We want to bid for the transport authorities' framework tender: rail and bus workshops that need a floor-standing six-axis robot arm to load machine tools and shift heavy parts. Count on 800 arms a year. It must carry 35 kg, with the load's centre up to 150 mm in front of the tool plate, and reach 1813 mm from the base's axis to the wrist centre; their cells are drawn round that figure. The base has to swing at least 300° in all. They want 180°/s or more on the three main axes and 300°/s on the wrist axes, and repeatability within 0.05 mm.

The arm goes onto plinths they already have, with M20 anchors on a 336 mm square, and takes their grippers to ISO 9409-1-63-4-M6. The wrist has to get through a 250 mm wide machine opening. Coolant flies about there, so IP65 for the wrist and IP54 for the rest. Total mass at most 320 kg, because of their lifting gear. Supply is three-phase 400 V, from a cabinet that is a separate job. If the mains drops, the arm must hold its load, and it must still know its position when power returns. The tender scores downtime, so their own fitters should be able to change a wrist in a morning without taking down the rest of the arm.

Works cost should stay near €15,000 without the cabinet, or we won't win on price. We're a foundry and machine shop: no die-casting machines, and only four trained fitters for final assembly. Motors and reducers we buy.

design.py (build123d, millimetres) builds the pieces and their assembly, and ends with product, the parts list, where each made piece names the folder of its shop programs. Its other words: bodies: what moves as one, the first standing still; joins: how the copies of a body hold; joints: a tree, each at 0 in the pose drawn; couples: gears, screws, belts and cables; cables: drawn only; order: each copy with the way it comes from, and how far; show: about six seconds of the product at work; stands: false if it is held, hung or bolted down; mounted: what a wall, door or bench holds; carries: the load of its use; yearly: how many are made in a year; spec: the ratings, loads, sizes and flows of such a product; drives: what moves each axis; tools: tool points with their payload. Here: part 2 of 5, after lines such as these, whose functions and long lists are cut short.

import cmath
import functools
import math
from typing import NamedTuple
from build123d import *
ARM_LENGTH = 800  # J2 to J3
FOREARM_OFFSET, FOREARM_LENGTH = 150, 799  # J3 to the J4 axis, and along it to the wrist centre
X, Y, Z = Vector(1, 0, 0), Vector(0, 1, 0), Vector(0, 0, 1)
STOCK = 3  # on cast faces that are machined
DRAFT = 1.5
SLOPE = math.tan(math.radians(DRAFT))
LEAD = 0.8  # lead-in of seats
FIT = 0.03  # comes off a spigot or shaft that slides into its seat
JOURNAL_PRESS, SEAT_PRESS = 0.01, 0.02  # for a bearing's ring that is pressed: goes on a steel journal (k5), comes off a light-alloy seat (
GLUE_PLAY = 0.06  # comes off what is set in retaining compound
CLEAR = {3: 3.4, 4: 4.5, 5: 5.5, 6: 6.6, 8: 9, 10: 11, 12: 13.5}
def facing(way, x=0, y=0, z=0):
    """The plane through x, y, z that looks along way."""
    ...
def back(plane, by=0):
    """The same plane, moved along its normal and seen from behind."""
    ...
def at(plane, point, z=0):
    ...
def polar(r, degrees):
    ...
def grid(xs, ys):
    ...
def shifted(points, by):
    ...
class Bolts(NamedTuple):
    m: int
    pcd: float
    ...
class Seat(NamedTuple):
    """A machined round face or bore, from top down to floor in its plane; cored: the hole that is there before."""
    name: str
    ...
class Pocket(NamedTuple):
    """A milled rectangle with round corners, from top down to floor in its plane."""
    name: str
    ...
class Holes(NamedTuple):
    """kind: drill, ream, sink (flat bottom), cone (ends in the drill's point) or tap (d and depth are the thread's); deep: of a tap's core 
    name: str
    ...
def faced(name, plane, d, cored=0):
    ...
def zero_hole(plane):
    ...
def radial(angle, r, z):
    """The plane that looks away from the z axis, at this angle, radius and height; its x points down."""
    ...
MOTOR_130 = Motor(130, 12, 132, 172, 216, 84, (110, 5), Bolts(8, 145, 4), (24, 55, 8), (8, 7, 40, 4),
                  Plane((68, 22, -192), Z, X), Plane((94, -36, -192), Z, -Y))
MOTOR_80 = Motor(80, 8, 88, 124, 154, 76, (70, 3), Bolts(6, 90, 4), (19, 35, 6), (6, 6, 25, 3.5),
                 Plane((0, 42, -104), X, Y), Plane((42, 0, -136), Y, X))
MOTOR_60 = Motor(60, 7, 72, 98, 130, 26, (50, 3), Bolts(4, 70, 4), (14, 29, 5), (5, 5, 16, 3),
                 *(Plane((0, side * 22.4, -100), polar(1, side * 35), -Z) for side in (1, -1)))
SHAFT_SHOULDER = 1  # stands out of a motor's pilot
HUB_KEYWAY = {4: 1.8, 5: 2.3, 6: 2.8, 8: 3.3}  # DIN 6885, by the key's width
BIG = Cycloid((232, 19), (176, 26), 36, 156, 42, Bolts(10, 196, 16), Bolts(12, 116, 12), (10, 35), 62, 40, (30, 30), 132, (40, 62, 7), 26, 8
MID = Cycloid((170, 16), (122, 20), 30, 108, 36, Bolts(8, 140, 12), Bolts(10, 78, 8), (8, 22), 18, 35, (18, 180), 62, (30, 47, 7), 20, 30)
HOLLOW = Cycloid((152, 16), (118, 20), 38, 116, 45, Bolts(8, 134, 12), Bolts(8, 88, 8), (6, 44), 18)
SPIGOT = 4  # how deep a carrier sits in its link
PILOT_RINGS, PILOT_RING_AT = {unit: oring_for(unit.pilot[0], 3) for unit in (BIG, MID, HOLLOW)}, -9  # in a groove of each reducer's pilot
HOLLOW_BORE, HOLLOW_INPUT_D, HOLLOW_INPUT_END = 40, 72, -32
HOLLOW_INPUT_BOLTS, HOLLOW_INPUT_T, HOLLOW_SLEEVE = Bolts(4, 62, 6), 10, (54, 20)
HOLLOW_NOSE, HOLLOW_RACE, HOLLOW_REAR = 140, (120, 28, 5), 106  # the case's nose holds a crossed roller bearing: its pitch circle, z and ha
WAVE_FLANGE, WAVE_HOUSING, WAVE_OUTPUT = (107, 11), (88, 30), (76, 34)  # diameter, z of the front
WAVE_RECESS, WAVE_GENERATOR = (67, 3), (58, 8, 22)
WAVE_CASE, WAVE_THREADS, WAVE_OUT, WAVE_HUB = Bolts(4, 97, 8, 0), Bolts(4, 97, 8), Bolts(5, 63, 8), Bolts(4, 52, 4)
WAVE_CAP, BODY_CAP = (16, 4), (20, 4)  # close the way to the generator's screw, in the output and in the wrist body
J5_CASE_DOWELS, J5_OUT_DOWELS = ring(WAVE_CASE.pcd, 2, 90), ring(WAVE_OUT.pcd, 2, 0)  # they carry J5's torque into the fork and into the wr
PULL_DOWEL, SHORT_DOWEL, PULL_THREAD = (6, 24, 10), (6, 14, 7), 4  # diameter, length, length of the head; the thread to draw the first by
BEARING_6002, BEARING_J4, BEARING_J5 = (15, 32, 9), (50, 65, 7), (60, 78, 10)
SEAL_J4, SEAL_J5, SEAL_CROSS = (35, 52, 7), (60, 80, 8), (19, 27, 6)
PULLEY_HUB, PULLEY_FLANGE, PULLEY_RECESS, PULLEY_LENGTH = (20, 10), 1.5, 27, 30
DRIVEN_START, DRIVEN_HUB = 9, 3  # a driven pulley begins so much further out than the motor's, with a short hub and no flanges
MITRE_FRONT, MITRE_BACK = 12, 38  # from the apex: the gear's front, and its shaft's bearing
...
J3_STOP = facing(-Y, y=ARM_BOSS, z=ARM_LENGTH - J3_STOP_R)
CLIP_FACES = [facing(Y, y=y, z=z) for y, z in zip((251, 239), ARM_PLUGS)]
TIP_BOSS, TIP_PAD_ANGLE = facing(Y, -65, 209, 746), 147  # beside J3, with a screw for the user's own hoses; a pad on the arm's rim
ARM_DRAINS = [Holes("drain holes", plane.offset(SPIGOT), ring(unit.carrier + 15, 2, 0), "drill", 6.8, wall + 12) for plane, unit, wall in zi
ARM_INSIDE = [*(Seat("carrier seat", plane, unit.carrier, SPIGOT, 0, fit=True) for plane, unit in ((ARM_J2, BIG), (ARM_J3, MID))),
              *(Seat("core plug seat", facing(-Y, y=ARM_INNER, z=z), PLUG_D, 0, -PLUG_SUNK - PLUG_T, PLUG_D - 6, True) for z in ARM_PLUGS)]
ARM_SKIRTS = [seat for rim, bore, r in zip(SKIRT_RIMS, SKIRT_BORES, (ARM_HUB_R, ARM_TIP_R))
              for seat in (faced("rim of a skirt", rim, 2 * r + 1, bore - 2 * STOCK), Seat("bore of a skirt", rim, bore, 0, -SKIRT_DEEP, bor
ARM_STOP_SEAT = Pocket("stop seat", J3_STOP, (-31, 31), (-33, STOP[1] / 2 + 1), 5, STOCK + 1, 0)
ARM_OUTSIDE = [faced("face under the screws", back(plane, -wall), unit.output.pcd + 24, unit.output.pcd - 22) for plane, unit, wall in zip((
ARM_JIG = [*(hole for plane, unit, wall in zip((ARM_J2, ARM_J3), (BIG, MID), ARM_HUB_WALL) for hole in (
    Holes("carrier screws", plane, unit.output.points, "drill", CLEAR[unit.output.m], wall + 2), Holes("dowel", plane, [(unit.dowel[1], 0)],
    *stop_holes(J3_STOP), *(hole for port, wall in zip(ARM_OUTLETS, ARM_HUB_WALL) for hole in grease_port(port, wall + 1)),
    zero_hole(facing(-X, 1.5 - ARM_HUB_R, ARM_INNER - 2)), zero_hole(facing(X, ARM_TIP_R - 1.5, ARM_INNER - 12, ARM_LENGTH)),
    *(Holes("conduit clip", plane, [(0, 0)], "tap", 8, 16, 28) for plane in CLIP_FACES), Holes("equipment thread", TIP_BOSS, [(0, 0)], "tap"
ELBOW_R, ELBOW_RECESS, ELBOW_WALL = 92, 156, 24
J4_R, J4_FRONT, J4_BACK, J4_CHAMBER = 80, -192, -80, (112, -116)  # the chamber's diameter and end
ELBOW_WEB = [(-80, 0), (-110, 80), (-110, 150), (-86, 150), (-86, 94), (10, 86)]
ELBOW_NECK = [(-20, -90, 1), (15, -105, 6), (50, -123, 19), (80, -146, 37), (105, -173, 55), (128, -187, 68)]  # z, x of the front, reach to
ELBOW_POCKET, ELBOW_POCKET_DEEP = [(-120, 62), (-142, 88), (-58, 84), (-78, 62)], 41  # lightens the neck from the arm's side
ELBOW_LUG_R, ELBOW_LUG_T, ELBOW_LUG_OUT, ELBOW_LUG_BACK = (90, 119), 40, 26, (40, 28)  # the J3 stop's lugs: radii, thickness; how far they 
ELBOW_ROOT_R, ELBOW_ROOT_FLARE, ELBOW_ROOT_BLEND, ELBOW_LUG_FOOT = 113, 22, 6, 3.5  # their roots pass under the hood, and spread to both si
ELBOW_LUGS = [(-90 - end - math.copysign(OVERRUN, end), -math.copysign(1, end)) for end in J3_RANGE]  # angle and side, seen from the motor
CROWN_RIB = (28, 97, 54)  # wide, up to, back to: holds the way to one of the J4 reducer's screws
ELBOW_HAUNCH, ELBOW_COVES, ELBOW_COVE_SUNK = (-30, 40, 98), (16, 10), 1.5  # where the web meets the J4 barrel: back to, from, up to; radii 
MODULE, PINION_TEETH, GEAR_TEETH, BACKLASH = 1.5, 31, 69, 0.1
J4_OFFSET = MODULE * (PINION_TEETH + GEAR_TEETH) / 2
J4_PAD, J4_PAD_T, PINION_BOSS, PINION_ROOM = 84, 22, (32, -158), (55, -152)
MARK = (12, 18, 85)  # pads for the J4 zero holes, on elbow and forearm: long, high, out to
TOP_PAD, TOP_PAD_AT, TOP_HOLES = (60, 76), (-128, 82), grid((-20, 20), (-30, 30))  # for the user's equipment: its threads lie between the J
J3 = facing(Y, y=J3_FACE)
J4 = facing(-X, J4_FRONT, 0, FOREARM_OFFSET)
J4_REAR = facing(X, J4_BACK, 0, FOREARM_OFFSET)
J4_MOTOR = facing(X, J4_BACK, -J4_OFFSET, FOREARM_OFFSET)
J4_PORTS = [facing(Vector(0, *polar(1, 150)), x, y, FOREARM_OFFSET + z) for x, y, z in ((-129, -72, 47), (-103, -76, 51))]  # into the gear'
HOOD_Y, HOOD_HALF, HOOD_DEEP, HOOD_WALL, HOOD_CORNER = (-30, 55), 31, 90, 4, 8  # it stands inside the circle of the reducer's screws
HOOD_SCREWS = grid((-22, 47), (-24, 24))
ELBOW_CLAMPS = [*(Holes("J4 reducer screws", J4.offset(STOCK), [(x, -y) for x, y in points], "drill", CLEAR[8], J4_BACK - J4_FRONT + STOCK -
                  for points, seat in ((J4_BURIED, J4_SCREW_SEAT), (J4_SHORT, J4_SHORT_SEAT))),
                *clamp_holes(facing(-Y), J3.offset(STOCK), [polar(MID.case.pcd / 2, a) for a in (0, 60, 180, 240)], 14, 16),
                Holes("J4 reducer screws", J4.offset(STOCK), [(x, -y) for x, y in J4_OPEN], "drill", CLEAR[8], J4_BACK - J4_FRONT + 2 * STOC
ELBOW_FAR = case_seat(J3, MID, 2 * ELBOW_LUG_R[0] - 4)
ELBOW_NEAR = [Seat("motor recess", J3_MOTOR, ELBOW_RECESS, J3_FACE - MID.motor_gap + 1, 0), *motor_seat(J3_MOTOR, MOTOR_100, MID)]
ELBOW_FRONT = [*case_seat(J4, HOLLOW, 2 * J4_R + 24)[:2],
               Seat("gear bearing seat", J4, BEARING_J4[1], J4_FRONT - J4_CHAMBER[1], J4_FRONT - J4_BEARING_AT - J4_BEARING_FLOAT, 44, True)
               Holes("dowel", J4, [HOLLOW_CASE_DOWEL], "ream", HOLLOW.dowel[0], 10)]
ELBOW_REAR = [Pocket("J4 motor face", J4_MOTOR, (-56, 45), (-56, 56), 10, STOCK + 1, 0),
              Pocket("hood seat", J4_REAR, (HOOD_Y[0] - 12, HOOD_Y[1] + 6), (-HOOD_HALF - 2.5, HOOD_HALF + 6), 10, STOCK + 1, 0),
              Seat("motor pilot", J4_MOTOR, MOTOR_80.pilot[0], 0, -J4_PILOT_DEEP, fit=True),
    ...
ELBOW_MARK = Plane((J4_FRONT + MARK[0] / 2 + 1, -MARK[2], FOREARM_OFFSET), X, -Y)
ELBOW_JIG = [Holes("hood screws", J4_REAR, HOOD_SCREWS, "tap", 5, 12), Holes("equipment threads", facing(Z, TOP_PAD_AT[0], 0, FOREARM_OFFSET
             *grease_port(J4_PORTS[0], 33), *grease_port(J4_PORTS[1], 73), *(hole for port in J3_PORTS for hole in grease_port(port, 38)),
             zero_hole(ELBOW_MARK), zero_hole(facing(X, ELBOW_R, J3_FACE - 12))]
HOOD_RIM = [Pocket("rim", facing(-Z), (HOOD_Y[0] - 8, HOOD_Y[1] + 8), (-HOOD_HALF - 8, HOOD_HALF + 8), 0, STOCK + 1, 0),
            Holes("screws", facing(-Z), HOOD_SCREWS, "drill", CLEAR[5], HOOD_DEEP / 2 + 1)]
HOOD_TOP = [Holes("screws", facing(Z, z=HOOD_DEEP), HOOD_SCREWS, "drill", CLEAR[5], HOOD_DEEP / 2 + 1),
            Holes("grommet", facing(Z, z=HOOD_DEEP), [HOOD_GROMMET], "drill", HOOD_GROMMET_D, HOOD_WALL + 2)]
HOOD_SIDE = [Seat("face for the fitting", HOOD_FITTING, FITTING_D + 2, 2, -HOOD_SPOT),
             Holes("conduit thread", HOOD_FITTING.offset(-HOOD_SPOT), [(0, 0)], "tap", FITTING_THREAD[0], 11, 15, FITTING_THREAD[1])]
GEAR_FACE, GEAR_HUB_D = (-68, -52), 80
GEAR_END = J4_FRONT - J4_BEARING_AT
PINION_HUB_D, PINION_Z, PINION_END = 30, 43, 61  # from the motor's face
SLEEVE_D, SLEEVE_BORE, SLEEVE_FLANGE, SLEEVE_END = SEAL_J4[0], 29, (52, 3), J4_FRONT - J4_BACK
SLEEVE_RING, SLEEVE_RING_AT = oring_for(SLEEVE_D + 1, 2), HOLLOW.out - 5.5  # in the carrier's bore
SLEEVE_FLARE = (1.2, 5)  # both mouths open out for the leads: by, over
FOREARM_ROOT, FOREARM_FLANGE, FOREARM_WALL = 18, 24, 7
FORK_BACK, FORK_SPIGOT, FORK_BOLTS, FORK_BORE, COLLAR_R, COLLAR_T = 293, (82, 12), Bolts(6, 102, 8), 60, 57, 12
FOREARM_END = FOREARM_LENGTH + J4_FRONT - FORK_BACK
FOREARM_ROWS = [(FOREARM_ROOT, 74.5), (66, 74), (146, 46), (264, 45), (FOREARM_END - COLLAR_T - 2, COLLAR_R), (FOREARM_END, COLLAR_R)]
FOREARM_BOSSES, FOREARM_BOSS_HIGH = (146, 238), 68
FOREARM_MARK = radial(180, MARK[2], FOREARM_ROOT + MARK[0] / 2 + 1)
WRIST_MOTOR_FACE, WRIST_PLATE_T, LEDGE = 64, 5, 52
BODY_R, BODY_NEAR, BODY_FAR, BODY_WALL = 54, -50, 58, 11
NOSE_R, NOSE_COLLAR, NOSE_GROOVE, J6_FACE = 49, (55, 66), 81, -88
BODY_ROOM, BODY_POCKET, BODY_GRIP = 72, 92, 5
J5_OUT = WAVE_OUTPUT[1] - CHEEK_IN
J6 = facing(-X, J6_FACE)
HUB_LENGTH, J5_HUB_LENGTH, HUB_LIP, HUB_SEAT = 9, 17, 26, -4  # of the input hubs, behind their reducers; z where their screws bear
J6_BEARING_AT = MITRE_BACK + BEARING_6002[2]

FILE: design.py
BODY_NEAR_CUTS = [faced("near face", facing(-Y, y=BODY_NEAR), 2 * BODY_R + 4, BODY_POCKET - 2 * STOCK),
                  Seat("room round the J5 reducer", facing(-Y, y=J5_OUT), BODY_POCKET, J5_OUT - BODY_NEAR, STOCK),
                  Seat("J5 output seat", facing(-Y, y=J5_OUT), WAVE_OUTPUT[0], STOCK, 0, fit=True),
                  Holes("output screws", facing(-Y, y=J5_OUT), WAVE_OUT.points, "drill", CLEAR[WAVE_OUT.m], 7),
                  Holes("output dowels", facing(-Y, y=J5_OUT), J5_OUT_DOWELS, "ream", SHORT_DOWEL[0], SHORT_DOWEL[1] / 2),
                  Holes("way to the generator's screw", facing(-Y, y=J5_OUT), [(0, 0)], "ream", BODY_CAP[0], BODY_WALL + 2)]
BODY_FAR_CUTS = [faced("far face", facing(Y, y=BODY_FAR), 2 * BODY_R + 4, BODY_ROOM),
                 Seat("seal seat", facing(Y, y=BODY_FAR), SEAL_J5[1], 0, -SEAL_J5[2] - 2, BODY_ROOM, True),
                 Seat("bearing seat", facing(Y, y=BODY_FAR), BEARING_J5[1] - SEAT_PRESS, -SEAL_J5[2] - 2, MITRE_BACK - BODY_FAR, BODY_ROOM, True),
                 Holes("heads of the output screws", facing(Y, y=MITRE_BACK), WAVE_OUT.points, "sink", 11, MITRE_BACK - J5_OUT - BODY_GRIP)]
BODY_NOSE_CUTS = [faced("J6 reducer face", J6, 2 * NOSE_COLLAR[0] + 4, 60), Seat("input hub seat", J6, WAVE_RECESS[0], 0, -HUB_LENGTH - 1, 60, True),
                  Seat("bearing seat", J6, BEARING_6002[1], J6_FACE + J6_BEARING_AT + 2, J6_FACE + 30, fit=True),
                  Holes("reducer screws", J6, WAVE_CASE.points, "tap", WAVE_CASE.m, 11)]
BODY_PORTS = [facing(X, BODY_R), facing(Z, 0, 20, BODY_R)]  # one to fill the mitre gears' room and one to vent it
BODY_JIG = [*(hole for port in BODY_PORTS for hole in grease_port(port, 22)), zero_hole(facing(Z, 0, 52, BODY_R)), zero_hole(facing(Y, -NOSE_COLLAR[1] - 4, NOSE_COLLAR[0]))]

# Tool flange to ISO 9409-1-63-4-M6, on the J6 reducer's output face
FLANGE_D, FLANGE_T, FLANGE_RECESS, FLANGE_SKIRT = 80, 11, (40, 6), 2
FLANGE_THREADS, FLANGE_DOWEL = Bolts(6, 63, 4), (6, 31.5)
FLANGE_HOLES = [Holes("screw heads", facing(Z, z=FLANGE_T), WAVE_OUT.points, "sink", 10, 5.5),
                Holes("screws", facing(Z, z=FLANGE_T - 5.5), WAVE_OUT.points, "drill", CLEAR[WAVE_OUT.m], FLANGE_T - 4),
                Holes("tool threads", facing(Z, z=FLANGE_T), FLANGE_THREADS.points, "tap", FLANGE_THREADS.m, FLANGE_T + 2),
                Holes("tool dowel", facing(Z, z=FLANGE_T), [(0, -FLANGE_DOWEL[1])], "ream", FLANGE_DOWEL[0], 7)]
FLANGE_ZERO = zero_hole(radial(0, FLANGE_D / 2, FLANGE_T / 2))
PULLEY_AT = WRIST_MOTOR_FACE + MOTOR_60.pilot[1] + SHAFT_SHOULDER  # from the middle of the fork to the pulleys' hubs
DRIVEN_AT, SHAFT_END = PULLEY_AT + DRIVEN_START, PULLEY_AT + PULLEY_RECESS - 1
COLLAR_D = SEAL_CROSS[0]


# ================================================================ ways to build
def turned(profile, plane=Plane.XY, rounds=()):
    """A profile of (r, z), turned about the plane's z; rounds: (corner's number, radius)."""
    with BuildPart() as piece:
        with BuildSketch(Plane(plane.origin, plane.x_dir, -plane.y_dir)) as section:
            Polygon(*profile, align=None)
            for corner, radius in rounds:
                fillet(section.vertices().sort_by_distance(profile[corner])[0], radius)
        revolve(axis=Axis(plane.origin, plane.z_dir))
    return piece.part


def rod(plane, d, start, end):
    return Solid.make_cylinder(d / 2, abs(end - start), plane.offset(min(start, end)))


def bar(plane, size, start, end, r=0, taper=0):
    """A rectangle about the plane's origin, extruded from start to end; taper narrows it on the way."""
    with BuildPart() as piece:
        with BuildSketch(plane.offset(start)):
            RectangleRounded(*size, r) if r else Rectangle(*size)
        extrude(amount=end - start, taper=taper)
    return piece.part


def boss(plane, d, high, taper=DRAFT):
    """A drafted round boss that stands on the plane; d is its top."""
    return Solid.make_cone(d / 2 + high * math.tan(math.radians(taper)), d / 2, high, plane)


def screw_rib(point, toward, wide, deep, taper, rim=-STOCK - 1):
    """Carries a screw from the floor of a cover or box to its rim, and runs out into the walls that toward names."""
    return bar(facing(Z, *(p + 6 * way for p, way in zip(point, toward))), [wide + 12 * abs(way) for way in toward], deep, rim, wide / 2 - 0.3, taper)


def stop_lug(plane, angle, side, radii, thick, start, end, taper=1):
    """About the plane's z. It meets the stop block when that stands at angle, and lies to that side of it: 1 is toward larger angles."""
    with BuildPart() as lug:
        with BuildSketch(Plane(plane.location * Pos(0, 0, start) * Rot(0, 0, angle))) as outline:
            Circle(radii[1])
            Circle(radii[0], mode=Mode.SUBTRACT)
            with Locations((radii[1], side * (STOP_HALF + thick / 2))):
                Rectangle(2 * radii[1], thick, mode=Mode.INTERSECT)
            fillet(outline.vertices(), 3)
        extrude(amount=end - start, taper=taper)
    return lug.part


def machine(*features):
    """Takes seats, pockets and holes out of the piece that is being built."""
    for f in features:
        if isinstance(f, Seat):
            r = f.d / 2
            mouth = [(r, f.top - LEAD), (r + LEAD, f.top)] if f.fit else [(r, f.top)]
            add(turned([(0, f.floor), (r, f.floor), *mouth, (0, f.top)], f.plane), mode=Mode.SUBTRACT)
        elif isinstance(f, Pocket):
            add(bar(at(f.plane, (sum(f.x) / 2, sum(f.y) / 2)), (f.x[1] - f.x[0] + 0.002, f.y[1] - f.y[0] + 0.002), f.floor, f.top, f.r), mode=Mode.SUBTRACT)
        else:
            core = [(f.core / 2, -f.depth), (f.core / 2, -f.core_depth), (0, -f.core_depth)] if f.kind == "tap" else [(0, -(f.deep or f.depth + 0.3 * f.d * (f.kind == "cone")))]
            hole = turned([(0, 0), (f.d / 2, 0), (f.d / 2, -f.depth), *core])
            add([hole.moved(at(f.plane, p).location) for p in f.points], mode=Mode.SUBTRACT)


def cut_groove(d, start, end):
    add(turned([(d / 2, start), (d / 2 + 4, start), (d / 2 + 4, end), (d / 2, end)]), mode=Mode.SUBTRACT)


def cut_face_groove(size, plane):
    """For an O-ring; the plane looks into the metal."""
    _, inner, outer = size.groove((size.bore + size.cord) / 2)
    add(turned([(inner, 0), (outer, 0), (outer, size.room), (inner, size.room)], plane), mode=Mode.SUBTRACT)


def hexagon(plane, flats, start, end):
    with BuildPart() as piece:
        with BuildSketch(plane.offset(start)):
            RegularPolygon(flats / 2, 6, major_radius=False)
        extrude(amount=end - start)
    return piece.part


def stepped(steps, edge=0.5):
    """The outline (r, z) of a row of (diameter, from, to), z rising, with its two ends chamfered."""
    line = [(d / 2, z) for d, start, end in steps for z in (start, end)]
    (r0, z0), (r1, z1) = line[0], line[-1]
    return [(r0 - edge, z0), (r0, z0 + edge), *line[1:-1], (r1, z1 - edge), (r1 - edge, z1)]


def bored(d, start, end, edge=0.5):
    """The outline of a bore with both its mouths chamfered."""
    return [(d / 2 + edge, start), (d / 2, start + edge), (d / 2, end - edge), (d / 2 + edge, end)]


def tube(outside, inside=None):
    """Closes an outline with a bore's, or along the axis."""
    return [*outside, *(inside or [(0, outside[0][1]), (0, outside[-1][1])])[::-1]]


# ================================================================ base
def base_window():
    """The harness's way through the neck, under the stop pin's socket."""
    return bar(BOX, NECK_WINDOW, DRUM_R - 40 - NECK_END, 1, 12) - bar(facing(X, z=NECK_TOP), (PIN_D + 24, 2 * PIN_DEEP + 16), DRUM_R - 12, NECK_END + 2, 14)


@functools.cache
def base_casting():
    top, under = DECK_TOP + SPIGOT, DECK_TOP - DECK - STOCK
    lean = (DRUM_HIGH - FOOT_HIGH) * SLOPE * 0.7
    with BuildPart() as base:
        add(bar(Plane.XY, (FOOT + 2, FOOT + 2), FOOT_RELIEF, FOOT_HIGH, 12, DRAFT))
        for x, y in grid((-1, 1), (-1, 1)):
            add(bar(facing(-Z, x * (FOOT - FOOT_PAD) / 2, y * (FOOT - FOOT_PAD) / 2), (FOOT_PAD, FOOT_PAD), -FOOT_RELIEF, STOCK, 11, 3))
        add(turned([(0, FOOT_HIGH), (DRUM_R, FOOT_HIGH), (DRUM_R - lean, DRUM_HIGH), (0, DRUM_HIGH)], rounds=[(2, 3)]))
        add(bar(facing(Z, (NECK_END + 160) / 2), (NECK_END - 160 + 20, NECK_WIDE + 4), FOOT_RELIEF, NECK_TOP, 4, 1) & bar(BOX, (400, 400), -100, 0))
        add(bar(SERVICE, (2 * (SERVICE.origin.Z - FOOT_HIGH) + 2, SERVICE_COVER[1] + 4), -30, 0, 8))
        inner = DRUM_R - lean - DRUM_WALL
        add(turned([(0, top), (PEDESTAL_R, top), (PEDESTAL_R + 4, BASE_FLOOR), (inner - lean, BASE_FLOOR), (inner, DRUM_HIGH + 1), (0, DRUM_HIGH + 1)], rounds=[(1, 6), (2, 10), (3, 5)]), mode=Mode.SUBTRACT)
        for angle in SHELF_RIBS:
            add(bar(Plane(Rot(0, 0, angle) * Pos(157, 0)), (68, RIB_T + 5), BASE_FLOOR - 1, SHELF_SEAT.origin.Z - 1, 6, 1))
        add([boss(at(SHELF_SEAT, p, -2), 12, 2 + STOCK, 3) for p in SHELF_SCREWS])
        add(boss(BASE_EARTH.offset(-4), 14, 4 + STOCK - 1, 5))
        hollow = PEDESTAL_R - PEDESTAL_WALL
        add(turned([(0, 0), (hollow + 4, 0), (hollow, under), (0, under)], rounds=[(2, 6)]), mode=Mode.SUBTRACT)
        add(bar(at(ANCHOR_PAD, (13, 0)), (62, ANCHOR_PLATE[1] + 6), -12, 0, 4))
        add([base_window(), bar(SERVICE, SERVICE_WINDOW, -40, 1, 10)], mode=Mode.SUBTRACT)
    return base.part


def make_base():
    with BuildPart() as base:
        add(base_casting())
        machine(BASE_DRAINS, *BASE_UNDER, *BASE_TOP, PIN_SEAT, *BASE_BACK)
    return base.part


PIN = stepped([(PIN_D - FIT, -PIN_DEEP, PIN_TOP - NECK_TOP - PIN_RING[2]), (PIN_RING[0] - GLUE_PLAY, PIN_TOP - NECK_TOP - PIN_RING[2], PIN_TOP - NECK_TOP)], 1)


def make_stop_pin():
    return turned(tube(PIN))


def service_outline():
    with BuildSketch() as outline:
        RectangleRounded(*SERVICE_COVER, 7)
        with Locations(*SERVICE_SCREWS):
            Circle(CLEAR[5] / 2, mode=Mode.SUBTRACT)
    return outline.sketch


def make_service_cover():
    with BuildPart() as cover:
        extrude(service_outline(), SERVICE_T)
    return cover.part


def shelf_outline():
    with BuildSketch() as outline:
        Circle(SHELF_R[1])
        Circle(SHELF_R[0], mode=Mode.SUBTRACT)
        Polygon((0, 0), *(polar(2 * SHELF_R[1], a) for a in SHELF_SPAN), align=None, mode=Mode.INTERSECT)
    return outline.sketch


def make_chain_shelf():
    outline = shelf_outline()
    with BuildPart() as shelf:
        extrude(outline, SHELF_T)
        for angle, side in zip(SHELF_SPAN, (-1, 1)):
            hinge_line = Axis((0, 0, -SHELF_BEND), (*polar(-side, angle), 0))
            end = Plane(Rot(0, 0, angle) * Pos(sum(SHELF_R) / 2, 0, SHELF_T / 2) * Rot(-90 * side, 0, 0))
            with BuildSketch(end):
                Rectangle(SHELF_R[1] - SHELF_R[0], SHELF_T)
            revolve(axis=hinge_line, revolution_arc=SHELF_LIP_ANGLE)
            add(bar(end, (SHELF_R[1] - SHELF_R[0], SHELF_T), 0, SHELF_LIP).rotate(hinge_line, SHELF_LIP_ANGLE))
        with Locations(*((x, y, SHELF_T) for x, y in SHELF_SCREWS)):
            CounterSinkHole(CLEAR[4] / 2, SHELF_SINK / 2, counter_sink_angle=90)
    return shelf.part


@functools.cache
def box_casting():
    rim = BOX_DEEP + STOCK
    with BuildPart() as box:
        add(bar(Plane.XY, BOX_SIZE, rim, 0, 7, 1))
        inside = (BOX_SIZE[0] - 2 * BOX_WALL, BOX_SIZE[1] - 2 * BOX_WALL)
        room = bar(Plane.XY, inside, rim, BOX_WALL, 5, 1)
        ribs = [screw_rib(p, [(v > 0) - (v < 0) for v in p], 14, 0, 1, rim + 1) for p in PLATE_SCREWS]
        add(room - ribs, mode=Mode.SUBTRACT)
        for spots, d in zip(BOX_SPOTS, (9, 12)):
            add([boss(at(Plane.XY, p, 1), d, spots.plane.origin.Z - 1, 3) for p in spots.points])
        add([boss(pad.plane.offset(-4), pad.d - 3, 6, 3) for pad in GLAND_PADS])
    return box.part


def make_connector_box():
    with BuildPart() as box:
        add(box_casting())
        machine(*BOX_RIM, *BOX_SPOTS, *GLAND_PADS, *BOX_THREADS, *BOX_BACK)
    return box.part


PLATE_THREADS = Holes("socket screws", facing(Z, z=PLATE_T), [p for s in SOCKET_AT for p in shifted(SOCKET_SCREWS, s)], "tap", 4, PLATE_T + 2)


def plate_outline():
    with BuildSketch() as outline:
        RectangleRounded(*BOX_SIZE, 7)
        with Locations(*PLATE_SCREWS):
            Circle(CLEAR[5] / 2, mode=Mode.SUBTRACT)
        with Locations(*SOCKET_AT):
            RectangleRounded(*SOCKET_CUTOUT, 2, mode=Mode.SUBTRACT)
    return outline.sketch


def make_connector_plate():
    with BuildPart() as plate:
        extrude(plate_outline(), PLATE_T)
        machine(PLATE_THREADS)
    return plate.part


def gasket_outline(outer, inner, screws, m, eye=1.5):
    """A band between two outlines, with an eye round each screw."""
    with BuildSketch() as band:
        add(outer)
        add(inner, mode=Mode.SUBTRACT)
        with Locations(*screws):
            Circle(m + eye)
            Circle(CLEAR[m] / 2, mode=Mode.SUBTRACT)
    return band.sketch


def box_gasket_outline():
    return gasket_outline(RectangleRounded(*BOX_SIZE, 7, mode=Mode.PRIVATE), RectangleRounded(BOX_SIZE[0] - 12, BOX_SIZE[1] - 12, 4, mode=Mode.PRIVATE), PLATE_SCREWS, 5)


def make_box_gasket():
    outline = box_gasket_outline()
    with BuildPart() as gasket:
        extrude(outline, BOX_GASKET_T)
    return gasket.part


def make_battery_board():
    with BuildPart() as board:
        with BuildSketch():
            RectangleRounded(*BOARD_SIZE, 2)
            with Locations(*BOARD_HOLES):
                Circle(1.6, mode=Mode.SUBTRACT)
        extrude(amount=BOARD_T)
    return board.part


STRAP_BEND, STRAP_INSIDE, STRAP_END = 1, BATTERY_SIZE[0] / 2 + 1.5, 47


def make_battery_strap():
    x, top = STRAP_INSIDE + STRAP_T / 2, BATTERY_SIZE[2] + STRAP_T / 2
    with BuildPart() as strap:
        with BuildSketch(Plane.XZ):
            with BuildLine():
                FilletPolyline((-STRAP_END, STRAP_T / 2), (-x, STRAP_T / 2), (-x, top), (x, top), (x, STRAP_T / 2), (STRAP_END, STRAP_T / 2), radius=STRAP_BEND + STRAP_T / 2)
                offset(amount=STRAP_T / 2, side=Side.BOTH, kind=Kind.INTERSECTION)
            make_face()
            Rectangle(2 * STRAP_END, 4 * top, mode=Mode.INTERSECT)
        extrude(amount=STRAP_WIDE / 2, both=True)
        machine(Holes("screws", facing(Z, z=2), STRAP_HOLES, "drill", CLEAR[4], 3))
    return strap.part


# ================================================================ turret
def turret_section(z, front, wall=0):
    """The turret's plan at one height: the drum's circle, drawn out to a blunt nose under the shoulder."""
    r = DRUM_R + (z - TURRET_LOW) * SLOPE * 0.7 * (z < TURRET_RIM) + (TURRET_RIM - TURRET_LOW) * SLOPE * 0.7 * (z >= TURRET_RIM) - 1
    circles = [(0, 0, r), *((front + NOSE_CORNER, y, NOSE_CORNER) for y in (BARREL_NEAR + NOSE_CORNER - 2, BARREL_FAR - NOSE_CORNER - 2))]
    normals = [polar(1, a) for a in range(360)]
    reach = [max(x * c + y * s + radius for x, y, radius in circles) - wall for c, s in normals]
    points = []
    for a in [*range(0, 120, 15), *range(120, 240, 5), *range(240, 360, 15)]:
        u, v = polar(1, a)
        out = min(h / (c * u + s * v) for h, (c, s) in zip(reach, normals) if c * u + s * v > 0.1)
        points.append((out * u, out * v, z))
    return Wire([Edge.make_spline(points, periodic=True, parameters=[*range(0, 120, 15), *range(120, 240, 5), *range(240, 361, 15)])])


@functools.cache
def turret_skin():
    return Solid.make_loft([turret_section(z, front) for z, front in NOSE])


@functools.cache
def turret_bowl():
    return Solid.make_loft([turret_section(max(z, TURRET_FLOOR) + 2 * (z > 400), max(front + 2, -262), TURRET_WALL) for z, front in NOSE])


def above_rim(half=300, ends=(-340, 320), top=700):
    """All that lies above the turret's sloping rim."""
    with BuildPart() as air:
        with BuildSketch(Plane.XZ):
            Polygon((ends[0], TURRET_RIM + RIM_SLOPE * (RIM_KNEE - ends[0])), (RIM_KNEE, TURRET_RIM), (ends[1], TURRET_RIM), (ends[1], top), (ends[0], top), align=None)
        extrude(amount=half, both=True)
    return air.part


def tail_box(wall=0):
    """The harness box on the turret's back, or the room in it."""
    with BuildPart() as box:
        with BuildSketch(Plane.XZ):
            Polygon((60, TAIL_LOW + wall), (TAIL_END - TAIL_RAKE - wall, TAIL_LOW + wall), (TAIL_END - wall, TURRET_RIM + bool(wall)), (60, TURRET_RIM + bool(wall)), align=None)
        extrude(amount=TAIL_HALF - wall, both=True)
        fillet([e for e in box.edges() if e.center().X > 200 and e.center().Z < TURRET_RIM - 1], 12 - wall)
    return box.part


def lifting_pad(x, side):
    with BuildPart() as pad:
        with BuildSketch(facing(side * Y, x, side * PAD_FACE, TURRET_RIM)):
            SlotOverall(2 * (TURRET_RIM - PAD_Z[0] + PAD_WIDE / 2 + 2), PAD_WIDE, rotation=90)
        extrude(amount=-36)
    return pad.part


def turret_lug():
    """It hangs past the base's rim, and meets the stop pin with either flank."""
    half = LUG_WIDE / 2
    with BuildPart() as lug:
        add(bar(facing(Z, -sum(LUG_R) / 2, 0, TURRET_LOW), (LUG_R[1] - LUG_R[0], LUG_WIDE), 0, LUG_Z[0] - TURRET_LOW, 3, 1))
        with BuildSketch(Plane.XY.offset(TURRET_LOW)) as plan:
            blend = [(-DRUM_R + 8, LUG_BLEND), (-LUG_R[0] - 1, half), (-LUG_R[1], half)]
            Polygon(*blend, *((x, -y) for x, y in blend[::-1]), align=None)
            fillet(plan.vertices().group_by(Axis.X)[0], 3)
            fillet(plan.vertices().filter_by_position(Axis.X, -LUG_R[0] - 2, -LUG_R[0]), 14)
        extrude(amount=LUG_Z[1] - TURRET_LOW)
    return lug.part


def nose_blend():
    """Carries the nose on into the barrel."""
    with BuildPart() as blend:
        with BuildSketch(Plane.XZ.offset(-BARREL_FAR + 2)):
            Polygon(*NOSE_BLEND, align=None)
        extrude(amount=BARREL_FAR - BARREL_NEAR - 6)
        fillet([e for e in blend.edges() if e.center().X < -292 and 50 < e.length < 90], 14)
    return blend.part

@functools.cache
def turret_casting():
    core_d = BIG.pilot[0] - CORED
    with BuildPart() as turret:
        add(turret_skin())
        add([lifting_pad(x, side) for x, side in grid((-PAD_X, PAD_X), (-1, 1))])
        add(turret_lug())
        add([bar(radial(angle, MARK_OUT, sum(MARK_Z) / 2), (MARK_Z[1] - MARK_Z[0], 22), -15, 0, 4) for angle in (MARK_ANGLE, MARK_ANGLE - 180)])
        add(above_rim(), mode=Mode.SUBTRACT)
        add(turret_bowl(), mode=Mode.SUBTRACT)
        add(rod(J2, 2 * ARM_SWEEP, 0, 200), mode=Mode.SUBTRACT)
        add(tail_box())
        add(tail_box(TAIL_WALL), mode=Mode.SUBTRACT)
        add(bar(facing(Z, DRUM_R - 50), (100, 2 * TAIL_HALF + 2), TURRET_FLOOR - 1, TAIL_LOW + 1) & rod(Plane.XY, 2 * DRUM_R - TURRET_WALL, 0, TURRET_RIM))
        add(bar(facing(Z, 152), (60, 2 * (TAIL_HALF - TAIL_WALL) - 8), TURRET_LOW - 1, TAIL_LOW + TAIL_WALL + 1, 10), mode=Mode.SUBTRACT)  # the harness comes up here
        add([rod(at(Plane.XY, p), 15, TURRET_RIM - 22, TURRET_RIM) for p in LID_SCREWS])
        add(turned([(0, TURRET_RIM - 24), (WELL_R - 1, TURRET_RIM - 24), (LID_LEDGE, TURRET_RIM - 8), (LID_LEDGE, TURRET_RIM), (0, TURRET_RIM)]) & tail_box())
        add(bar(at(BRACKET_SEAT.plane, (1, 0)), (BRACKET_PLATE[0] + 1, BRACKET_PLATE[1] + 6), -4, STOCK, 6, 5))
        # the J1 hub, and the sloping wall round the J1 motor
        well = turned([(0, J1_FACE - STOCK), (HUB_R, J1_FACE - STOCK), (HUB_R, 222), (WELL_R, 240), (WELL_R, 480), (0, 480)], rounds=[(2, 10), (3, 10)])
        with BuildSketch(Plane.XZ, mode=Mode.PRIVATE) as slope:
            knee = (WELL_CUT - WELL_FLOOR) / WELL_SLOPE
            Polygon((-130, WELL_CUT + 130 * WELL_SLOPE), (knee, WELL_FLOOR), (130, WELL_FLOOR), (130, 520), (-130, 520), align=None)
        add(well - extrude(slope.sketch, 130, both=True, mode=Mode.PRIVATE))
        # the shoulder barrel on its web
        near = BARREL_NEAR - BARREL_FAR
        add(turned([(0, near), (BARREL_R, near), (BARREL_R, STOCK), (0, STOCK)], J2, [(1, 5)]))
        with BuildSketch(Plane.XZ.offset(-BARREL_FAR)):
            Polygon((-55, TURRET_FLOOR - 2), (-176, TURRET_FLOOR - 2), (-188, 290), (-244, 400), (-90, 460), (-55, 400), align=None)
        extrude(amount=WEB_T)
        add(bar(J2_STOP, (STOP[0] + 6, STOP[1] + 6), -STOP_BOSS, STOCK, 5))
        add(bar(facing(Y, *STOP_GUSSET_AT), STOP_GUSSET, 1 - STOP_BOSS, 1 - WEB_T))
        add(nose_blend())
        add(turned([(0, near - 1), (J2_PLATE_D / 2 - STOCK, near - 1), (J2_PLATE_D / 2 - STOCK, near + J2_PLATE_SUNK - STOCK), (core_d / 2, near + J2_PLATE_SUNK - STOCK), (core_d / 2, STOCK + 1), (0, STOCK + 1)], J2), mode=Mode.SUBTRACT)
        add(rod(Plane.XY, 2 * WELL_INSIDE, WELL_FLOOR, 640), mode=Mode.SUBTRACT)
        add(bar(J1_MOTOR, (MOTOR_130.frame,) * 2, -4, STOCK, 14))
        add(turned([(0, J1_FACE - STOCK - 1), (core_d / 2, J1_FACE - STOCK - 1), (core_d / 2 - 3, J1_MOTOR_FACE - 22), (0, J1_MOTOR_FACE - 22)], rounds=[(2, 14)]), mode=Mode.SUBTRACT)
    return turret.part


def make_turret():
    with BuildPart() as turret:
        add(turret_casting())
        add(turned(SEAL_TRACK), mode=Mode.SUBTRACT)
        machine(*TURRET_DRAINS, *TURRET_CLAMPS, *TURRET_UNDER, BRACKET_SEAT, *TURRET_TOP, *TURRET_FAR, *TURRET_NEAR, *TURRET_JIG)
    return turret.part


def lid_rim(inset=0):
    with BuildSketch() as outline:
        with Locations(((TAIL_END + 60) / 2, 0)):
            RectangleRounded(TAIL_END - 60 - 2 * inset, 2 * (TAIL_HALF - inset), 12 - inset)
        Circle(WELL_R + 2 + inset, mode=Mode.SUBTRACT)
        fillet(outline.vertices().group_by(Axis.X)[0], 3)
    return outline.sketch


def lid_outline():
    with BuildSketch() as outline:
        add(lid_rim())
        with Locations(*LID_SCREWS):
            Circle(CLEAR[5] / 2, mode=Mode.SUBTRACT)
        with Locations(*LID_GROMMETS):
            Circle(GROMMET_D / 2, mode=Mode.SUBTRACT)
    return outline.sketch


def make_turret_lid():
    with BuildPart() as lid:
        extrude(lid_outline(), LID_T)
    return lid.part


def lid_gasket_outline():
    return gasket_outline(lid_rim(), lid_rim(TAIL_WALL), LID_SCREWS, 5, 4)


def make_lid_gasket():
    outline = lid_gasket_outline()
    with BuildPart() as gasket:
        extrude(outline, LID_GASKET_T)
    return gasket.part


@functools.cache
def shoulder_plate_casting():
    r, spigot = J2_PLATE_D / 2, BIG.pilot[0] / 2
    with BuildPart() as plate:
        add(turned([(0, -J2_PLATE_SPIGOT - STOCK), (spigot + STOCK - 0.2, -J2_PLATE_SPIGOT - STOCK), (spigot + STOCK, -STOCK), (r - 0.5, -STOCK), (r, J2_PLATE_T), (0, J2_PLATE_T)]))
        add(bar(Plane.XY, (J2_PAD + 1, J2_PAD + 1), J2_PLATE_T, J2_PAD_HIGH + STOCK, 16, DRAFT))
        add(boss(J2_DRAIN.offset(-6), 21, 6, 3))
        add(turned([(0, -J2_PLATE_SPIGOT - STOCK), (62, -J2_PLATE_SPIGOT - STOCK), (58, J2_PLATE_T - 1), (0, J2_PLATE_T - 1)], rounds=[(2, 8)]), mode=Mode.SUBTRACT)
    return plate.part


J2_PLATE_BACK = [(BIG.pilot[0] / 2 - FIT / 2 - LEAD, -J2_PLATE_SPIGOT), (BIG.pilot[0] / 2 - FIT / 2, LEAD - J2_PLATE_SPIGOT), (BIG.pilot[0] / 2 - FIT / 2, 0), (J2_PLATE_D / 2 + 1, 0)]


def make_shoulder_motor_plate():
    with BuildPart() as plate:
        add(shoulder_plate_casting())
        add(turned([(0, -J2_PLATE_SPIGOT), *J2_PLATE_BACK, (J2_PLATE_D / 2 + 1, -20), (0, -20)]), mode=Mode.SUBTRACT)
        cut_groove(*PILOT_RINGS[BIG].groove(J2_PLATE_RING_AT))
        machine(faced("motor face", J2_PLATE_MOTOR, J2_PLATE_D), *J2_PLATE_SEATS, J2_PLATE_HOLES, J2_PLATE_HEADS, *grease_port(J2_DRAIN, 34))
    return plate.part


# ================================================================ lower arm
def arm_outline(y, inset=0):
    """The arm seen from its side: two round ends and a waist."""
    def touch(r, z, way):
        dx, dz = ARM_WAIST[0] - inset, ARM_WAIST[1] - z
        x, up = polar(r - inset, math.degrees(math.atan2(dz, dx) - way * math.acos((r - inset) / math.hypot(dx, dz))))
        return x, z + up
    (x0, z0), (x1, z1), (xw, zw) = touch(ARM_HUB_R, 0, 1), touch(ARM_TIP_R, ARM_LENGTH, -1), (ARM_WAIST[0] - inset, ARM_WAIST[1])
    with BuildSketch(Plane.XZ.offset(-y)) as outline:
        with BuildLine():
            for side in (1, -1):
                FilletPolyline((side * x0, z0), (side * xw, zw), (side * x1, z1), radius=600)
            ThreePointArc((x0, z0), (0, inset - ARM_HUB_R), (-x0, z0))
            ThreePointArc((x1, z1), (0, ARM_LENGTH + ARM_TIP_R - inset), (-x1, z1))
        make_face()
    return outline.sketch


def arm_bow(inset=0):
    """All that lies beyond the arm's bowed outer face."""
    with BuildPart() as air:
        with BuildSketch(Plane.YZ.offset(-150)):
            with BuildLine():
                Spline([(y - inset, z) for z, y in ARM_OUTER])
                Polyline((ARM_OUTER[-1][1] - inset, ARM_OUTER[-1][0]), (300, ARM_OUTER[-1][0]), (300, ARM_OUTER[0][0]), (ARM_OUTER[0][1] - inset, ARM_OUTER[0][0]))
            make_face()
        extrude(amount=300, dir=X)
    return air.part


@functools.cache
def arm_skin():
    with BuildPart() as arm:
        extrude(arm_outline(ARM_INNER), 135, dir=Y, taper=1)
        add(arm_bow(), mode=Mode.SUBTRACT)
        fillet(arm.faces().sort_by(Axis.Y)[-1].edges(), ARM_EDGE[1])
        fillet(arm.faces().sort_by(Axis.Y)[0].edges(), ARM_EDGE[0])
    return arm.part


@functools.cache
def arm_hollow():
    """The room in the arm, with the two openings that carry its core."""
    with BuildPart() as room:
        extrude(arm_outline(ARM_INNER + ARM_WALL, ARM_WALL + 1), 125, dir=Y)
        add(arm_bow(ARM_WALL), mode=Mode.SUBTRACT)
        fillet(room.faces().sort_by(Axis.Y)[-1].edges() + room.faces().sort_by(Axis.Y)[0].edges(), 6)
        for z, r in ((0, ARM_HUB_R - 4), (ARM_LENGTH, ARM_TIP_R - 4)):
            add(rod(facing(Y, z=z), 2 * r, 100, 300), mode=Mode.SUBTRACT)
        add(bar(facing(Y, z=ARM_LENGTH - J3_STOP_R), (34, 70), 100, ARM_BOSS + STOP_BOSS, 12), mode=Mode.SUBTRACT)
        add([rod(at(facing(-Y, y=ARM_PAD), p), 24, -32, 0) for p in ARM_LUG_PADS], mode=Mode.SUBTRACT)
        add(bar(facing(Y, 8, z=164), (104, 64), ARM_INNER, ARM_INNER + ARM_WALL + 4, 12), mode=Mode.SUBTRACT)
        for z, face in zip(ARM_PLUGS, CLIP_FACES):
            add(boss(facing(Y, y=ARM_INNER + 1, z=z), PLUG_D + 14, ARM_WALL + 5, 20), mode=Mode.SUBTRACT)
            add(boss(back(face, -10), 20, 14, 20), mode=Mode.SUBTRACT)
            add(rod(facing(Y, z=z), PLUG_D - 6, ARM_INNER - 1, ARM_INNER + 30))
    return room.part


@functools.cache
def arm_solid():
    """The arm as its pattern has it, before the core hollows it."""
    inner = facing(-Y, y=ARM_INNER + ARM_EDGE[0] + 1)
    with BuildPart() as arm:
        add(arm_skin())
        for seat, unit, r, recess, wall, bore in zip((ARM_J2, ARM_J3), (BIG, MID), (ARM_HUB_R, ARM_TIP_R), ARM_RECESS_R, ARM_HUB_WALL, SKIRT_BORES):
            rim, root = unit.out - unit.flange[1] - 2 + STOCK, seat.origin.Y - inner.origin.Y
            heads = bore / 2 - STOCK
            add(turned([(0, root), (r - 1.2, root), (r - 1.9, rim), (0, rim)], seat))  # the skirt over the reducer's screws
            add(turned([(0, SPIGOT), (heads, SPIGOT), (heads + 0.4, rim + 1), (0, rim + 1)], seat, [(1, 3)]), mode=Mode.SUBTRACT)
            add(turned([(0, -wall), (recess, -wall), (recess + 4, -150), (0, -150)], seat, [(1, 8)]), mode=Mode.SUBTRACT)
            pcd = unit.output.pcd / 2
            add(turned([(pcd - 11, 0), (pcd + 11.5, 0), (pcd + 10.5, STOCK), (pcd - 10, STOCK)], back(seat, -wall)))
        for p in ARM_LUG_PADS:
            high = inner.origin.Y + 1 - ARM_PAD
            add(turned([(0, -24), (14, -24), (16, 0), (15.5, high), (0, high)], at(inner, p, -1), [(1, 10), (3, 1)]))
        for end, side in zip(J2_RANGE, (1, -1)):
            angle, high = 90 - J2_STOP_ANGLE - end + side * OVERRUN, inner.origin.Y - ARM_LUG_END
            add(stop_lug(inner, angle, side, ARM_LUG_R, ARM_LUG_T, 0, high))
            add(stop_lug(inner, angle, side, (ARM_HUB_R - 5, ARM_LUG_R[0] + 8), ARM_LUG_T, 0, high - 10, 2))  # ties it to the skirt
        add(bar(at(J3_STOP, (0, 2)), (STOP[0] + 6, STOP[1] + 10), ARM_BOSS - inner.origin.Y, STOCK, 6, 1))
        add(boss(at(inner, (0, ARM_LENGTH - J3_STOP_R - 2), -1), 60, inner.origin.Y - ARM_BOSS + 1, 8) - rod(ARM_J3, 2 * ARM_TIP_R - 8, -50, 50))
        with BuildSketch(facing(-Y, y=ARM_INNER - 1)) as recess:  # round a sighting pad
            Polygon(*MARK_RECESS, align=None)
            fillet(recess.vertices(), 5)
        extrude(amount=-5, taper=12, mode=Mode.SUBTRACT)
        add(bar(facing(-Y, -4, ARM_INNER, 157), (24, 16), -5, 12, 3, 3))
        add([boss(face.offset(-12), 24, 12, 10) for face in CLIP_FACES])
        add(boss(TIP_BOSS.offset(-20), 22, 20, 3))
        add(bar(Plane(inner.location * Pos(0, ARM_LENGTH) * Rot(0, 0, TIP_PAD_ANGLE) * Pos(ARM_TIP_R, 0)), (14, 14), 1, 31, 2, 1))
    return arm.part


@functools.cache
def arm_casting():
    return arm_solid() - arm_hollow()


def make_lower_arm():
    with BuildPart() as arm:
        add(arm_casting())
        machine(*ARM_DRAINS, *ARM_SKIRTS, ARM_STOP_SEAT, *ARM_INSIDE, *ARM_OUTSIDE, *ARM_JIG)
    return arm.part


CORE_PLUG = stepped([(PLUG_D - GLUE_PLAY, 0, PLUG_T)])


def make_core_plug():
    return turned(tube(CORE_PLUG))


def buffer_outline():
    with BuildSketch() as outline:
        Circle(BUFFER[0] / 2)
    return outline.sketch


def make_stop_buffer():  # 90 Shore A
    outline = buffer_outline()
    with BuildPart() as buffer:
        extrude(outline, BUFFER[1])
    return buffer.part


def stop_blank():
    return bar(Plane.XY, STOP[:2], 0, STOP[2], STOP_CORNER)


def make_stop_block():
    with BuildPart() as block:
        add(stop_blank())
        machine(*STOP_CUTS, *STOP_DOWEL_SEATS, *STOP_POCKETS)
    return block.part


# ================================================================ elbow
def elbow_chamber():
    """The room for the J4 gear, and the cable sleeve's way."""
    end = J4_FRONT - J4_CHAMBER[1]
    return turned([(0, STOCK + 1), (HOLLOW.pilot[0] / 2 - CORED / 2, STOCK + 1), (HOLLOW.pilot[0] / 2 - CORED / 2, -25), (J4_CHAMBER[0] / 2 + 1, -31), (J4_CHAMBER[0] / 2 + 1, end), (22, end), (22, J4_FRONT - J4_BACK - STOCK - 1), (0, J4_FRONT - J4_BACK - STOCK - 1)], J4, [(4, 4)])


def elbow_neck():
    """Flares from the J3 drum into the J4 barrel."""
    def section(z, front, near):
        rear = J4_BACK - 1
        with BuildSketch(Plane.XY.offset(z), mode=Mode.PRIVATE) as outline:
            Polygon((front, 0), (front + 0.3 * near, -near), (rear - 0.05 * near, -near), (rear, 0), (rear - 1.3, J3_FACE - 1), (front + 1.3, J3_FACE - 1), align=None)
            fillet(outline.vertices().sort_by_distance((front, J3_FACE))[0], 6)
        return outline.sketch.faces()[0].outer_wire()
    return Solid.make_loft([section(*row) for row in ELBOW_NECK])


def elbow_lugs():
    """Each has a root that spreads on the drum, and a prong that reaches past the reducer's flange."""
    face, (inner, outer), lugs = back(J3), ELBOW_LUG_R, []
    for (angle, side), deep in zip(ELBOW_LUGS, ELBOW_LUG_BACK):
        near, far = STOP_HALF, STOP_HALF + ELBOW_LUG_T
        with BuildPart() as root:
            with BuildSketch(Plane(face.location * Rot(0, 0, angle))) as outline:
                corners = [(inner - 9, near - ELBOW_ROOT_FLARE), *((math.sqrt(ELBOW_ROOT_R ** 2 - y ** 2), y) for y in (near - 4, (near + far) / 2, far + 2)), (inner - 56, far + ELBOW_ROOT_FLARE)]
                Polygon(*[(x, side * y) for x, y in corners][::int(side)], align=None)
                fillet(outline.vertices().filter_by(lambda v: (Vector(v) - face.origin).length > inner + 10), 2 * ELBOW_ROOT_BLEND)
            extrude(amount=deep, taper=1)
        prong = stop_lug(face, angle, side, (inner, outer), ELBOW_LUG_T, 10, -ELBOW_LUG_OUT)
        with BuildPart() as foot:
            add([prong, rod(face, 3 * outer, 0, 12)])
            fillet(foot.faces().filter_by_position(Axis.Y, J3_FACE - 0.1, J3_FACE + 0.1)[0].inner_wires()[0].edges(), ELBOW_LUG_FOOT)
            extrude(offset(outline.sketch, -0.6, mode=Mode.PRIVATE), ELBOW_LUG_FOOT + 1, both=True, mode=Mode.INTERSECT)
        lugs += [root.part, prong, foot.part]
    return lugs


def elbow_haunch():
    """Two coves blend the web into the back of the J4 barrel."""
    (rear, low, high), (top, side) = ELBOW_HAUNCH, ELBOW_COVES
    with BuildPart() as haunch:
        with BuildSketch(facing(-Y)) as outline:
            Polygon((J4_BACK - 8, low), (J4_BACK + side, low), (rear, high - 12), (rear, high - 2), (J4_BACK, high), (J4_BACK, high + top + 1), (J4_BACK - 8, high + top + 1), align=None)
            fillet(outline.vertices().sort_by_distance((J4_BACK, high))[0], top)
        extrude(outline.sketch, -J3_FACE, taper=1)
        extrude(outline.sketch, side, taper=1)
        add(bar(facing(Z, -ELBOW_COVE_SUNK, -2 * side), (-2 * J4_BACK, 4 * side), 0, FOREARM_OFFSET, side), mode=Mode.SUBTRACT)
    return haunch.part


@functools.cache
def elbow_solid():
    axis, land = facing(-Y, z=FOREARM_OFFSET), MID.flange[0] / 2 + 1
    with BuildPart() as elbow:
        with BuildSketch(facing(-Y)):
            Polygon(*ELBOW_WEB, align=None)
        extrude(amount=-J3_FACE, taper=1)
        add(elbow_neck())
        add(turned([(0, -J3_FACE), (ELBOW_R + 1, -J3_FACE), (ELBOW_R - 0.5, -1), (land + 0.5, -1), (land, STOCK), (0, STOCK)], J3, [(1, 4)]))
        add(elbow_lugs())
        add(elbow_haunch())
        with BuildSketch(facing(-Y, y=2)):
            Polygon((J4_BACK - 8, 60), (CROWN_RIB[2], 60), (CROWN_RIB[2], CROWN_RIB[1]), (J4_BACK - 8, CROWN_RIB[1]), align=None)
        extrude(amount=-CROWN_RIB[0], taper=1)
        add(turned([(0, J4_FRONT - J4_BACK), (J4_R, J4_FRONT - J4_BACK), (J4_R, STOCK), (0, STOCK)], J4, [(1, 3)]))
        add(bar(at(axis, (J4_BACK + (STOCK - J4_PAD_T) / 2, 0)), (J4_PAD_T + STOCK + 2, J4_PAD + 2), 34, J4_OFFSET + J4_PAD / 2, 4, 1.1))
        with BuildSketch(J4_MOTOR.offset(-J4_PAD_T + 4), mode=Mode.PRIVATE) as bulge:
            with Locations((15, 0)):
                SlotOverall(2 * PINION_BOSS[0] + 30, 2 * PINION_BOSS[0])
        pinion_boss = extrude(bulge.sketch, PINION_BOSS[1] - J4_BACK + J4_PAD_T - 4, mode=Mode.PRIVATE)
        add(pinion_boss.fillet(6, pinion_boss.faces().sort_by(Axis.X)[0].edges()))
        add(bar(facing(Z, TOP_PAD_AT[0], 0, FOREARM_OFFSET), TOP_PAD, 66, TOP_PAD_AT[1], 8))
        add(bar(ELBOW_MARK, MARK[:2], -11, 0, 2, 3))
        add([boss(port.offset(-17), 21, 17, 2) for port in J4_PORTS])
        add(bar(at(J4_REAR, (sum(HOOD_Y) / 2 - 2, 0)), (HOOD_Y[1] - HOOD_Y[0] + 6, 2 * HOOD_HALF + 2), -1, STOCK, HOOD_CORNER + 2))
        with BuildSketch(facing(-Y, y=J3_FACE + 1)) as pocket:
            Polygon(*ELBOW_POCKET[::-1], align=None)
            fillet(pocket.vertices(), 6)
        extrude(amount=ELBOW_POCKET_DEEP, dir=-Y, taper=2, mode=Mode.SUBTRACT)
        core = MID.pilot[0] / 2 - CORED / 2
        add(turned([(0, ELBOW_WALL - MID.motor_gap), (core - 1, ELBOW_WALL - MID.motor_gap), (core, STOCK + 1), (0, STOCK + 1)], J3, [(1, 5)]), mode=Mode.SUBTRACT)
    return elbow.part


@functools.cache
def elbow_casting():
    return elbow_solid() - elbow_chamber()


def make_elbow_housing():
    with BuildPart() as elbow:
        add(elbow_casting())
        machine(*ELBOW_CLAMPS, *ELBOW_FAR, *ELBOW_NEAR, *ELBOW_FRONT, *ELBOW_REAR, *ELBOW_JIG)
    return elbow.part


@functools.cache
def hood_casting():
    middle, size = at(Plane.XY, (sum(HOOD_Y) / 2, 0)), (HOOD_Y[1] - HOOD_Y[0], 2 * HOOD_HALF)
    with BuildPart() as hood:
        add(bar(middle, size, -STOCK, HOOD_DEEP, HOOD_CORNER, 1))
        fillet(hood.faces().sort_by(Axis.Z)[-1].edges(), 2)
        room = bar(at(middle, (-2.5, 0)), (size[0] - 2 * HOOD_WALL - 5, size[1] - 2 * HOOD_WALL), -STOCK, HOOD_DEEP - HOOD_WALL, 5, 1)
        ribs = [screw_rib(p, [math.copysign(1, v) for v in p], 12, HOOD_DEEP, 1) for p in HOOD_SCREWS]
        add(room - ribs, mode=Mode.SUBTRACT)
    return hood.part


def make_cable_hood():
    with BuildPart() as hood:
        add(hood_casting())
        machine(*HOOD_RIM, *HOOD_TOP, *HOOD_SIDE)
    return hood.part


def hood_gasket_outline():
    with BuildSketch() as rim:
        with Locations((sum(HOOD_Y) / 2, 0)):
            RectangleRounded(HOOD_Y[1] - HOOD_Y[0], 2 * HOOD_HALF, HOOD_CORNER)
    return gasket_outline(rim.sketch, offset(rim.sketch, -HOOD_WALL), HOOD_SCREWS, 5)


def make_hood_gasket():
    outline = hood_gasket_outline()
    with BuildPart() as gasket:
        extrude(outline, GASKET_T)
    return gasket.part


def involute_teeth(teeth):
    """A spur gear's outline, 20 degrees, with a tooth on +x."""
    pitch_r = MODULE * teeth / 2
    base_r, root_r, tip_r = pitch_r * math.cos(math.radians(20)), pitch_r - 1.25 * MODULE, pitch_r + MODULE

    def half(r):
        angle = math.acos(min(base_r / r, 1))
        return math.degrees((math.pi * MODULE - BACKLASH) / (4 * pitch_r) + math.tan(math.radians(20)) - math.radians(20) - math.tan(angle) + angle)
    with BuildSketch() as outline:
        with BuildLine():
            for k in range(teeth):
                a, radii = k * 360 / teeth, (root_r, pitch_r, tip_r)
                ThreePointArc(*(polar(r, a - half(r)) for r in radii))
                Line(polar(tip_r, a - half(tip_r)), polar(tip_r, a + half(tip_r)))
                ThreePointArc(*(polar(r, a + half(r)) for r in radii[::-1]))
                Line(polar(root_r, a + half(root_r)), polar(root_r, a + 360 / teeth - half(root_r)))
        make_face()
    return outline.sketch


def cut_teeth(teeth, start, end):
    with BuildPart() as gaps:
        add(rod(Plane.XY, MODULE * (teeth + 4), start, end))
        extrude(Plane.XY.offset(start) * involute_teeth(teeth), end - start, dir=Z, mode=Mode.SUBTRACT)
    add(gaps.part, mode=Mode.SUBTRACT)


def keyway(bore, width, start, end):
    """A hub's keyway, toward +x."""
    out = bore / 2 + HUB_KEYWAY[width]
    return bar(facing(Z, out / 2), (out, width), start, end)


GEAR = stepped([(BEARING_J4[0] + JOURNAL_PRESS, GEAR_END, GEAR_END + BEARING_J4[2]), (BEARING_J4[0] + 4, GEAR_END + BEARING_J4[2], GEAR_FACE[0]),
                (MODULE * (GEAR_TEETH + 2), *GEAR_FACE), (GEAR_HUB_D, GEAR_FACE[1], HOLLOW_INPUT_END + 3)])
GEAR_BORE = [(HOLLOW_BORE / 2, GEAR_END), (HOLLOW_BORE / 2, HOLLOW_INPUT_END), (HOLLOW_INPUT_D / 2, HOLLOW_INPUT_END), (HOLLOW_INPUT_D / 2, HOLLOW_INPUT_END + 2.5), (HOLLOW_INPUT_D / 2 + 0.5, HOLLOW_INPUT_END + 3)]
GEAR_HOLES = Holes("screws", facing(Z, z=HOLLOW_INPUT_END), HOLLOW_INPUT_BOLTS.points, "drill", CLEAR[4], HOLLOW_INPUT_END - GEAR_FACE[0] + 2)

PINION_START = MOTOR_80.pilot[1] + SHAFT_SHOULDER
PINION = stepped([(PINION_HUB_D, PINION_START, PINION_Z), (MODULE * (PINION_TEETH + 2), PINION_Z, PINION_END)])
PINION_BORE = bored(MOTOR_80.shaft[0], PINION_START, PINION_END)
SLEEVE = stepped([(SLEEVE_D, SLEEVE_END, HOLLOW.out + 0.1), (SLEEVE_FLANGE[0] - GLUE_PLAY, HOLLOW.out + 0.1, HOLLOW.out + SLEEVE_FLANGE[1])], 1)
SLEEVE_INSIDE = [(SLEEVE_BORE / 2 + SLEEVE_FLARE[0], SLEEVE_END), (SLEEVE_BORE / 2, SLEEVE_END + SLEEVE_FLARE[1]), (SLEEVE_BORE / 2, SLEEVE[-1][1] - SLEEVE_FLARE[1]), (SLEEVE_BORE / 2 + SLEEVE_FLARE[0], SLEEVE[-1][1])]


def make_j4_gear():
    with BuildPart() as gear:
        add(turned(tube(GEAR, GEAR_BORE)))
        cut_teeth(GEAR_TEETH, *GEAR_FACE)
        machine(GEAR_HOLES)
    return gear.part


def make_j4_pinion():
    with BuildPart() as pinion:
        add(turned(tube(PINION, PINION_BORE)))
        cut_teeth(PINION_TEETH, PINION_Z, PINION_END)
        add(keyway(MOTOR_80.shaft[0], MOTOR_80.key[0], PINION_START, PINION_END), mode=Mode.SUBTRACT)
    return pinion.part


def make_cable_sleeve():
    with BuildPart() as sleeve:
        add(turned(tube(SLEEVE, SLEEVE_INSIDE)))
        cut_groove(*SLEEVE_RING.groove(SLEEVE_RING_AT))
    return sleeve.part


# ================================================================ forearm
def forearm_hollow():
    _, (z1, r1), (z2, r2), (z3, r3), (z4, _), _ = FOREARM_ROWS
    wall, front, rear = HOLLOW.out + FOREARM_FLANGE + 6, FOREARM_END + FORK_SPIGOT[1] + STOCK + 1, FOREARM_ROOT - STOCK - 1
    skirt, floor = HOLLOW_NOSE / 2 + 1 - STOCK, HOLLOW.out - SPIGOT - 1 - STOCK
    return turned([(0, rear), (skirt, rear), (skirt, floor), (HOLLOW.carrier / 2 - STOCK, floor), (HOLLOW.carrier / 2 - STOCK, HOLLOW.out - STOCK), (20, HOLLOW.out - STOCK), (20, wall),
                   (r1 + (r2 - r1) * (wall - z1) / (z2 - z1) - FOREARM_WALL - 1, wall), (r2 - FOREARM_WALL, z2 - 2), (r3 - FOREARM_WALL, z3), (r3 - FOREARM_WALL, z4 - 10), (FORK_BORE / 2, z4 + 6), (FORK_BORE / 2, front), (0, front)],
                  rounds=[(6, 6), (7, 5), (8, 150)])


@functools.cache
def forearm_solid():
    rows = [(r, z) for z, r in FOREARM_ROWS]
    rear, face, front, spigot = FOREARM_ROOT - STOCK, FOREARM_END + STOCK, FOREARM_END + FORK_SPIGOT[1] + STOCK, FORK_SPIGOT[0] / 2 + STOCK
    with BuildPart() as forearm:
        add(turned([(0, rear), (rows[0][0], rear), *rows[1:-1], (COLLAR_R, face), (spigot, face + 1), (spigot, front), (0, front)], rounds=[(2, 90), (3, 200), (4, 40), (5, 12)]))
        add([boss(facing(-Y, y=-40, z=z), 15, FOREARM_BOSS_HIGH - 40, 5) for z in FOREARM_BOSSES])
        add(bar(FOREARM_MARK, MARK[:2], -15, 0, 2, 3))
    return forearm.part


@functools.cache
def forearm_casting():
    return forearm_solid() - forearm_hollow()


FOREARM_BORE = [(HOLLOW_NOSE / 2 + 1.5, FOREARM_ROOT), (HOLLOW_NOSE / 2 + 1, FOREARM_ROOT + 0.5), (HOLLOW_NOSE / 2 + 1, HOLLOW.out - SPIGOT - 1), (HOLLOW.carrier / 2 + LEAD, HOLLOW.out - SPIGOT - 1), (HOLLOW.carrier / 2, HOLLOW.out - SPIGOT - 1 + LEAD),
                (HOLLOW.carrier / 2, HOLLOW.out), (SLEEVE_FLANGE[0] / 2, HOLLOW.out), (SLEEVE_FLANGE[0] / 2, HOLLOW.out + SLEEVE_FLANGE[1]), (19, HOLLOW.out + SLEEVE_FLANGE[1])]
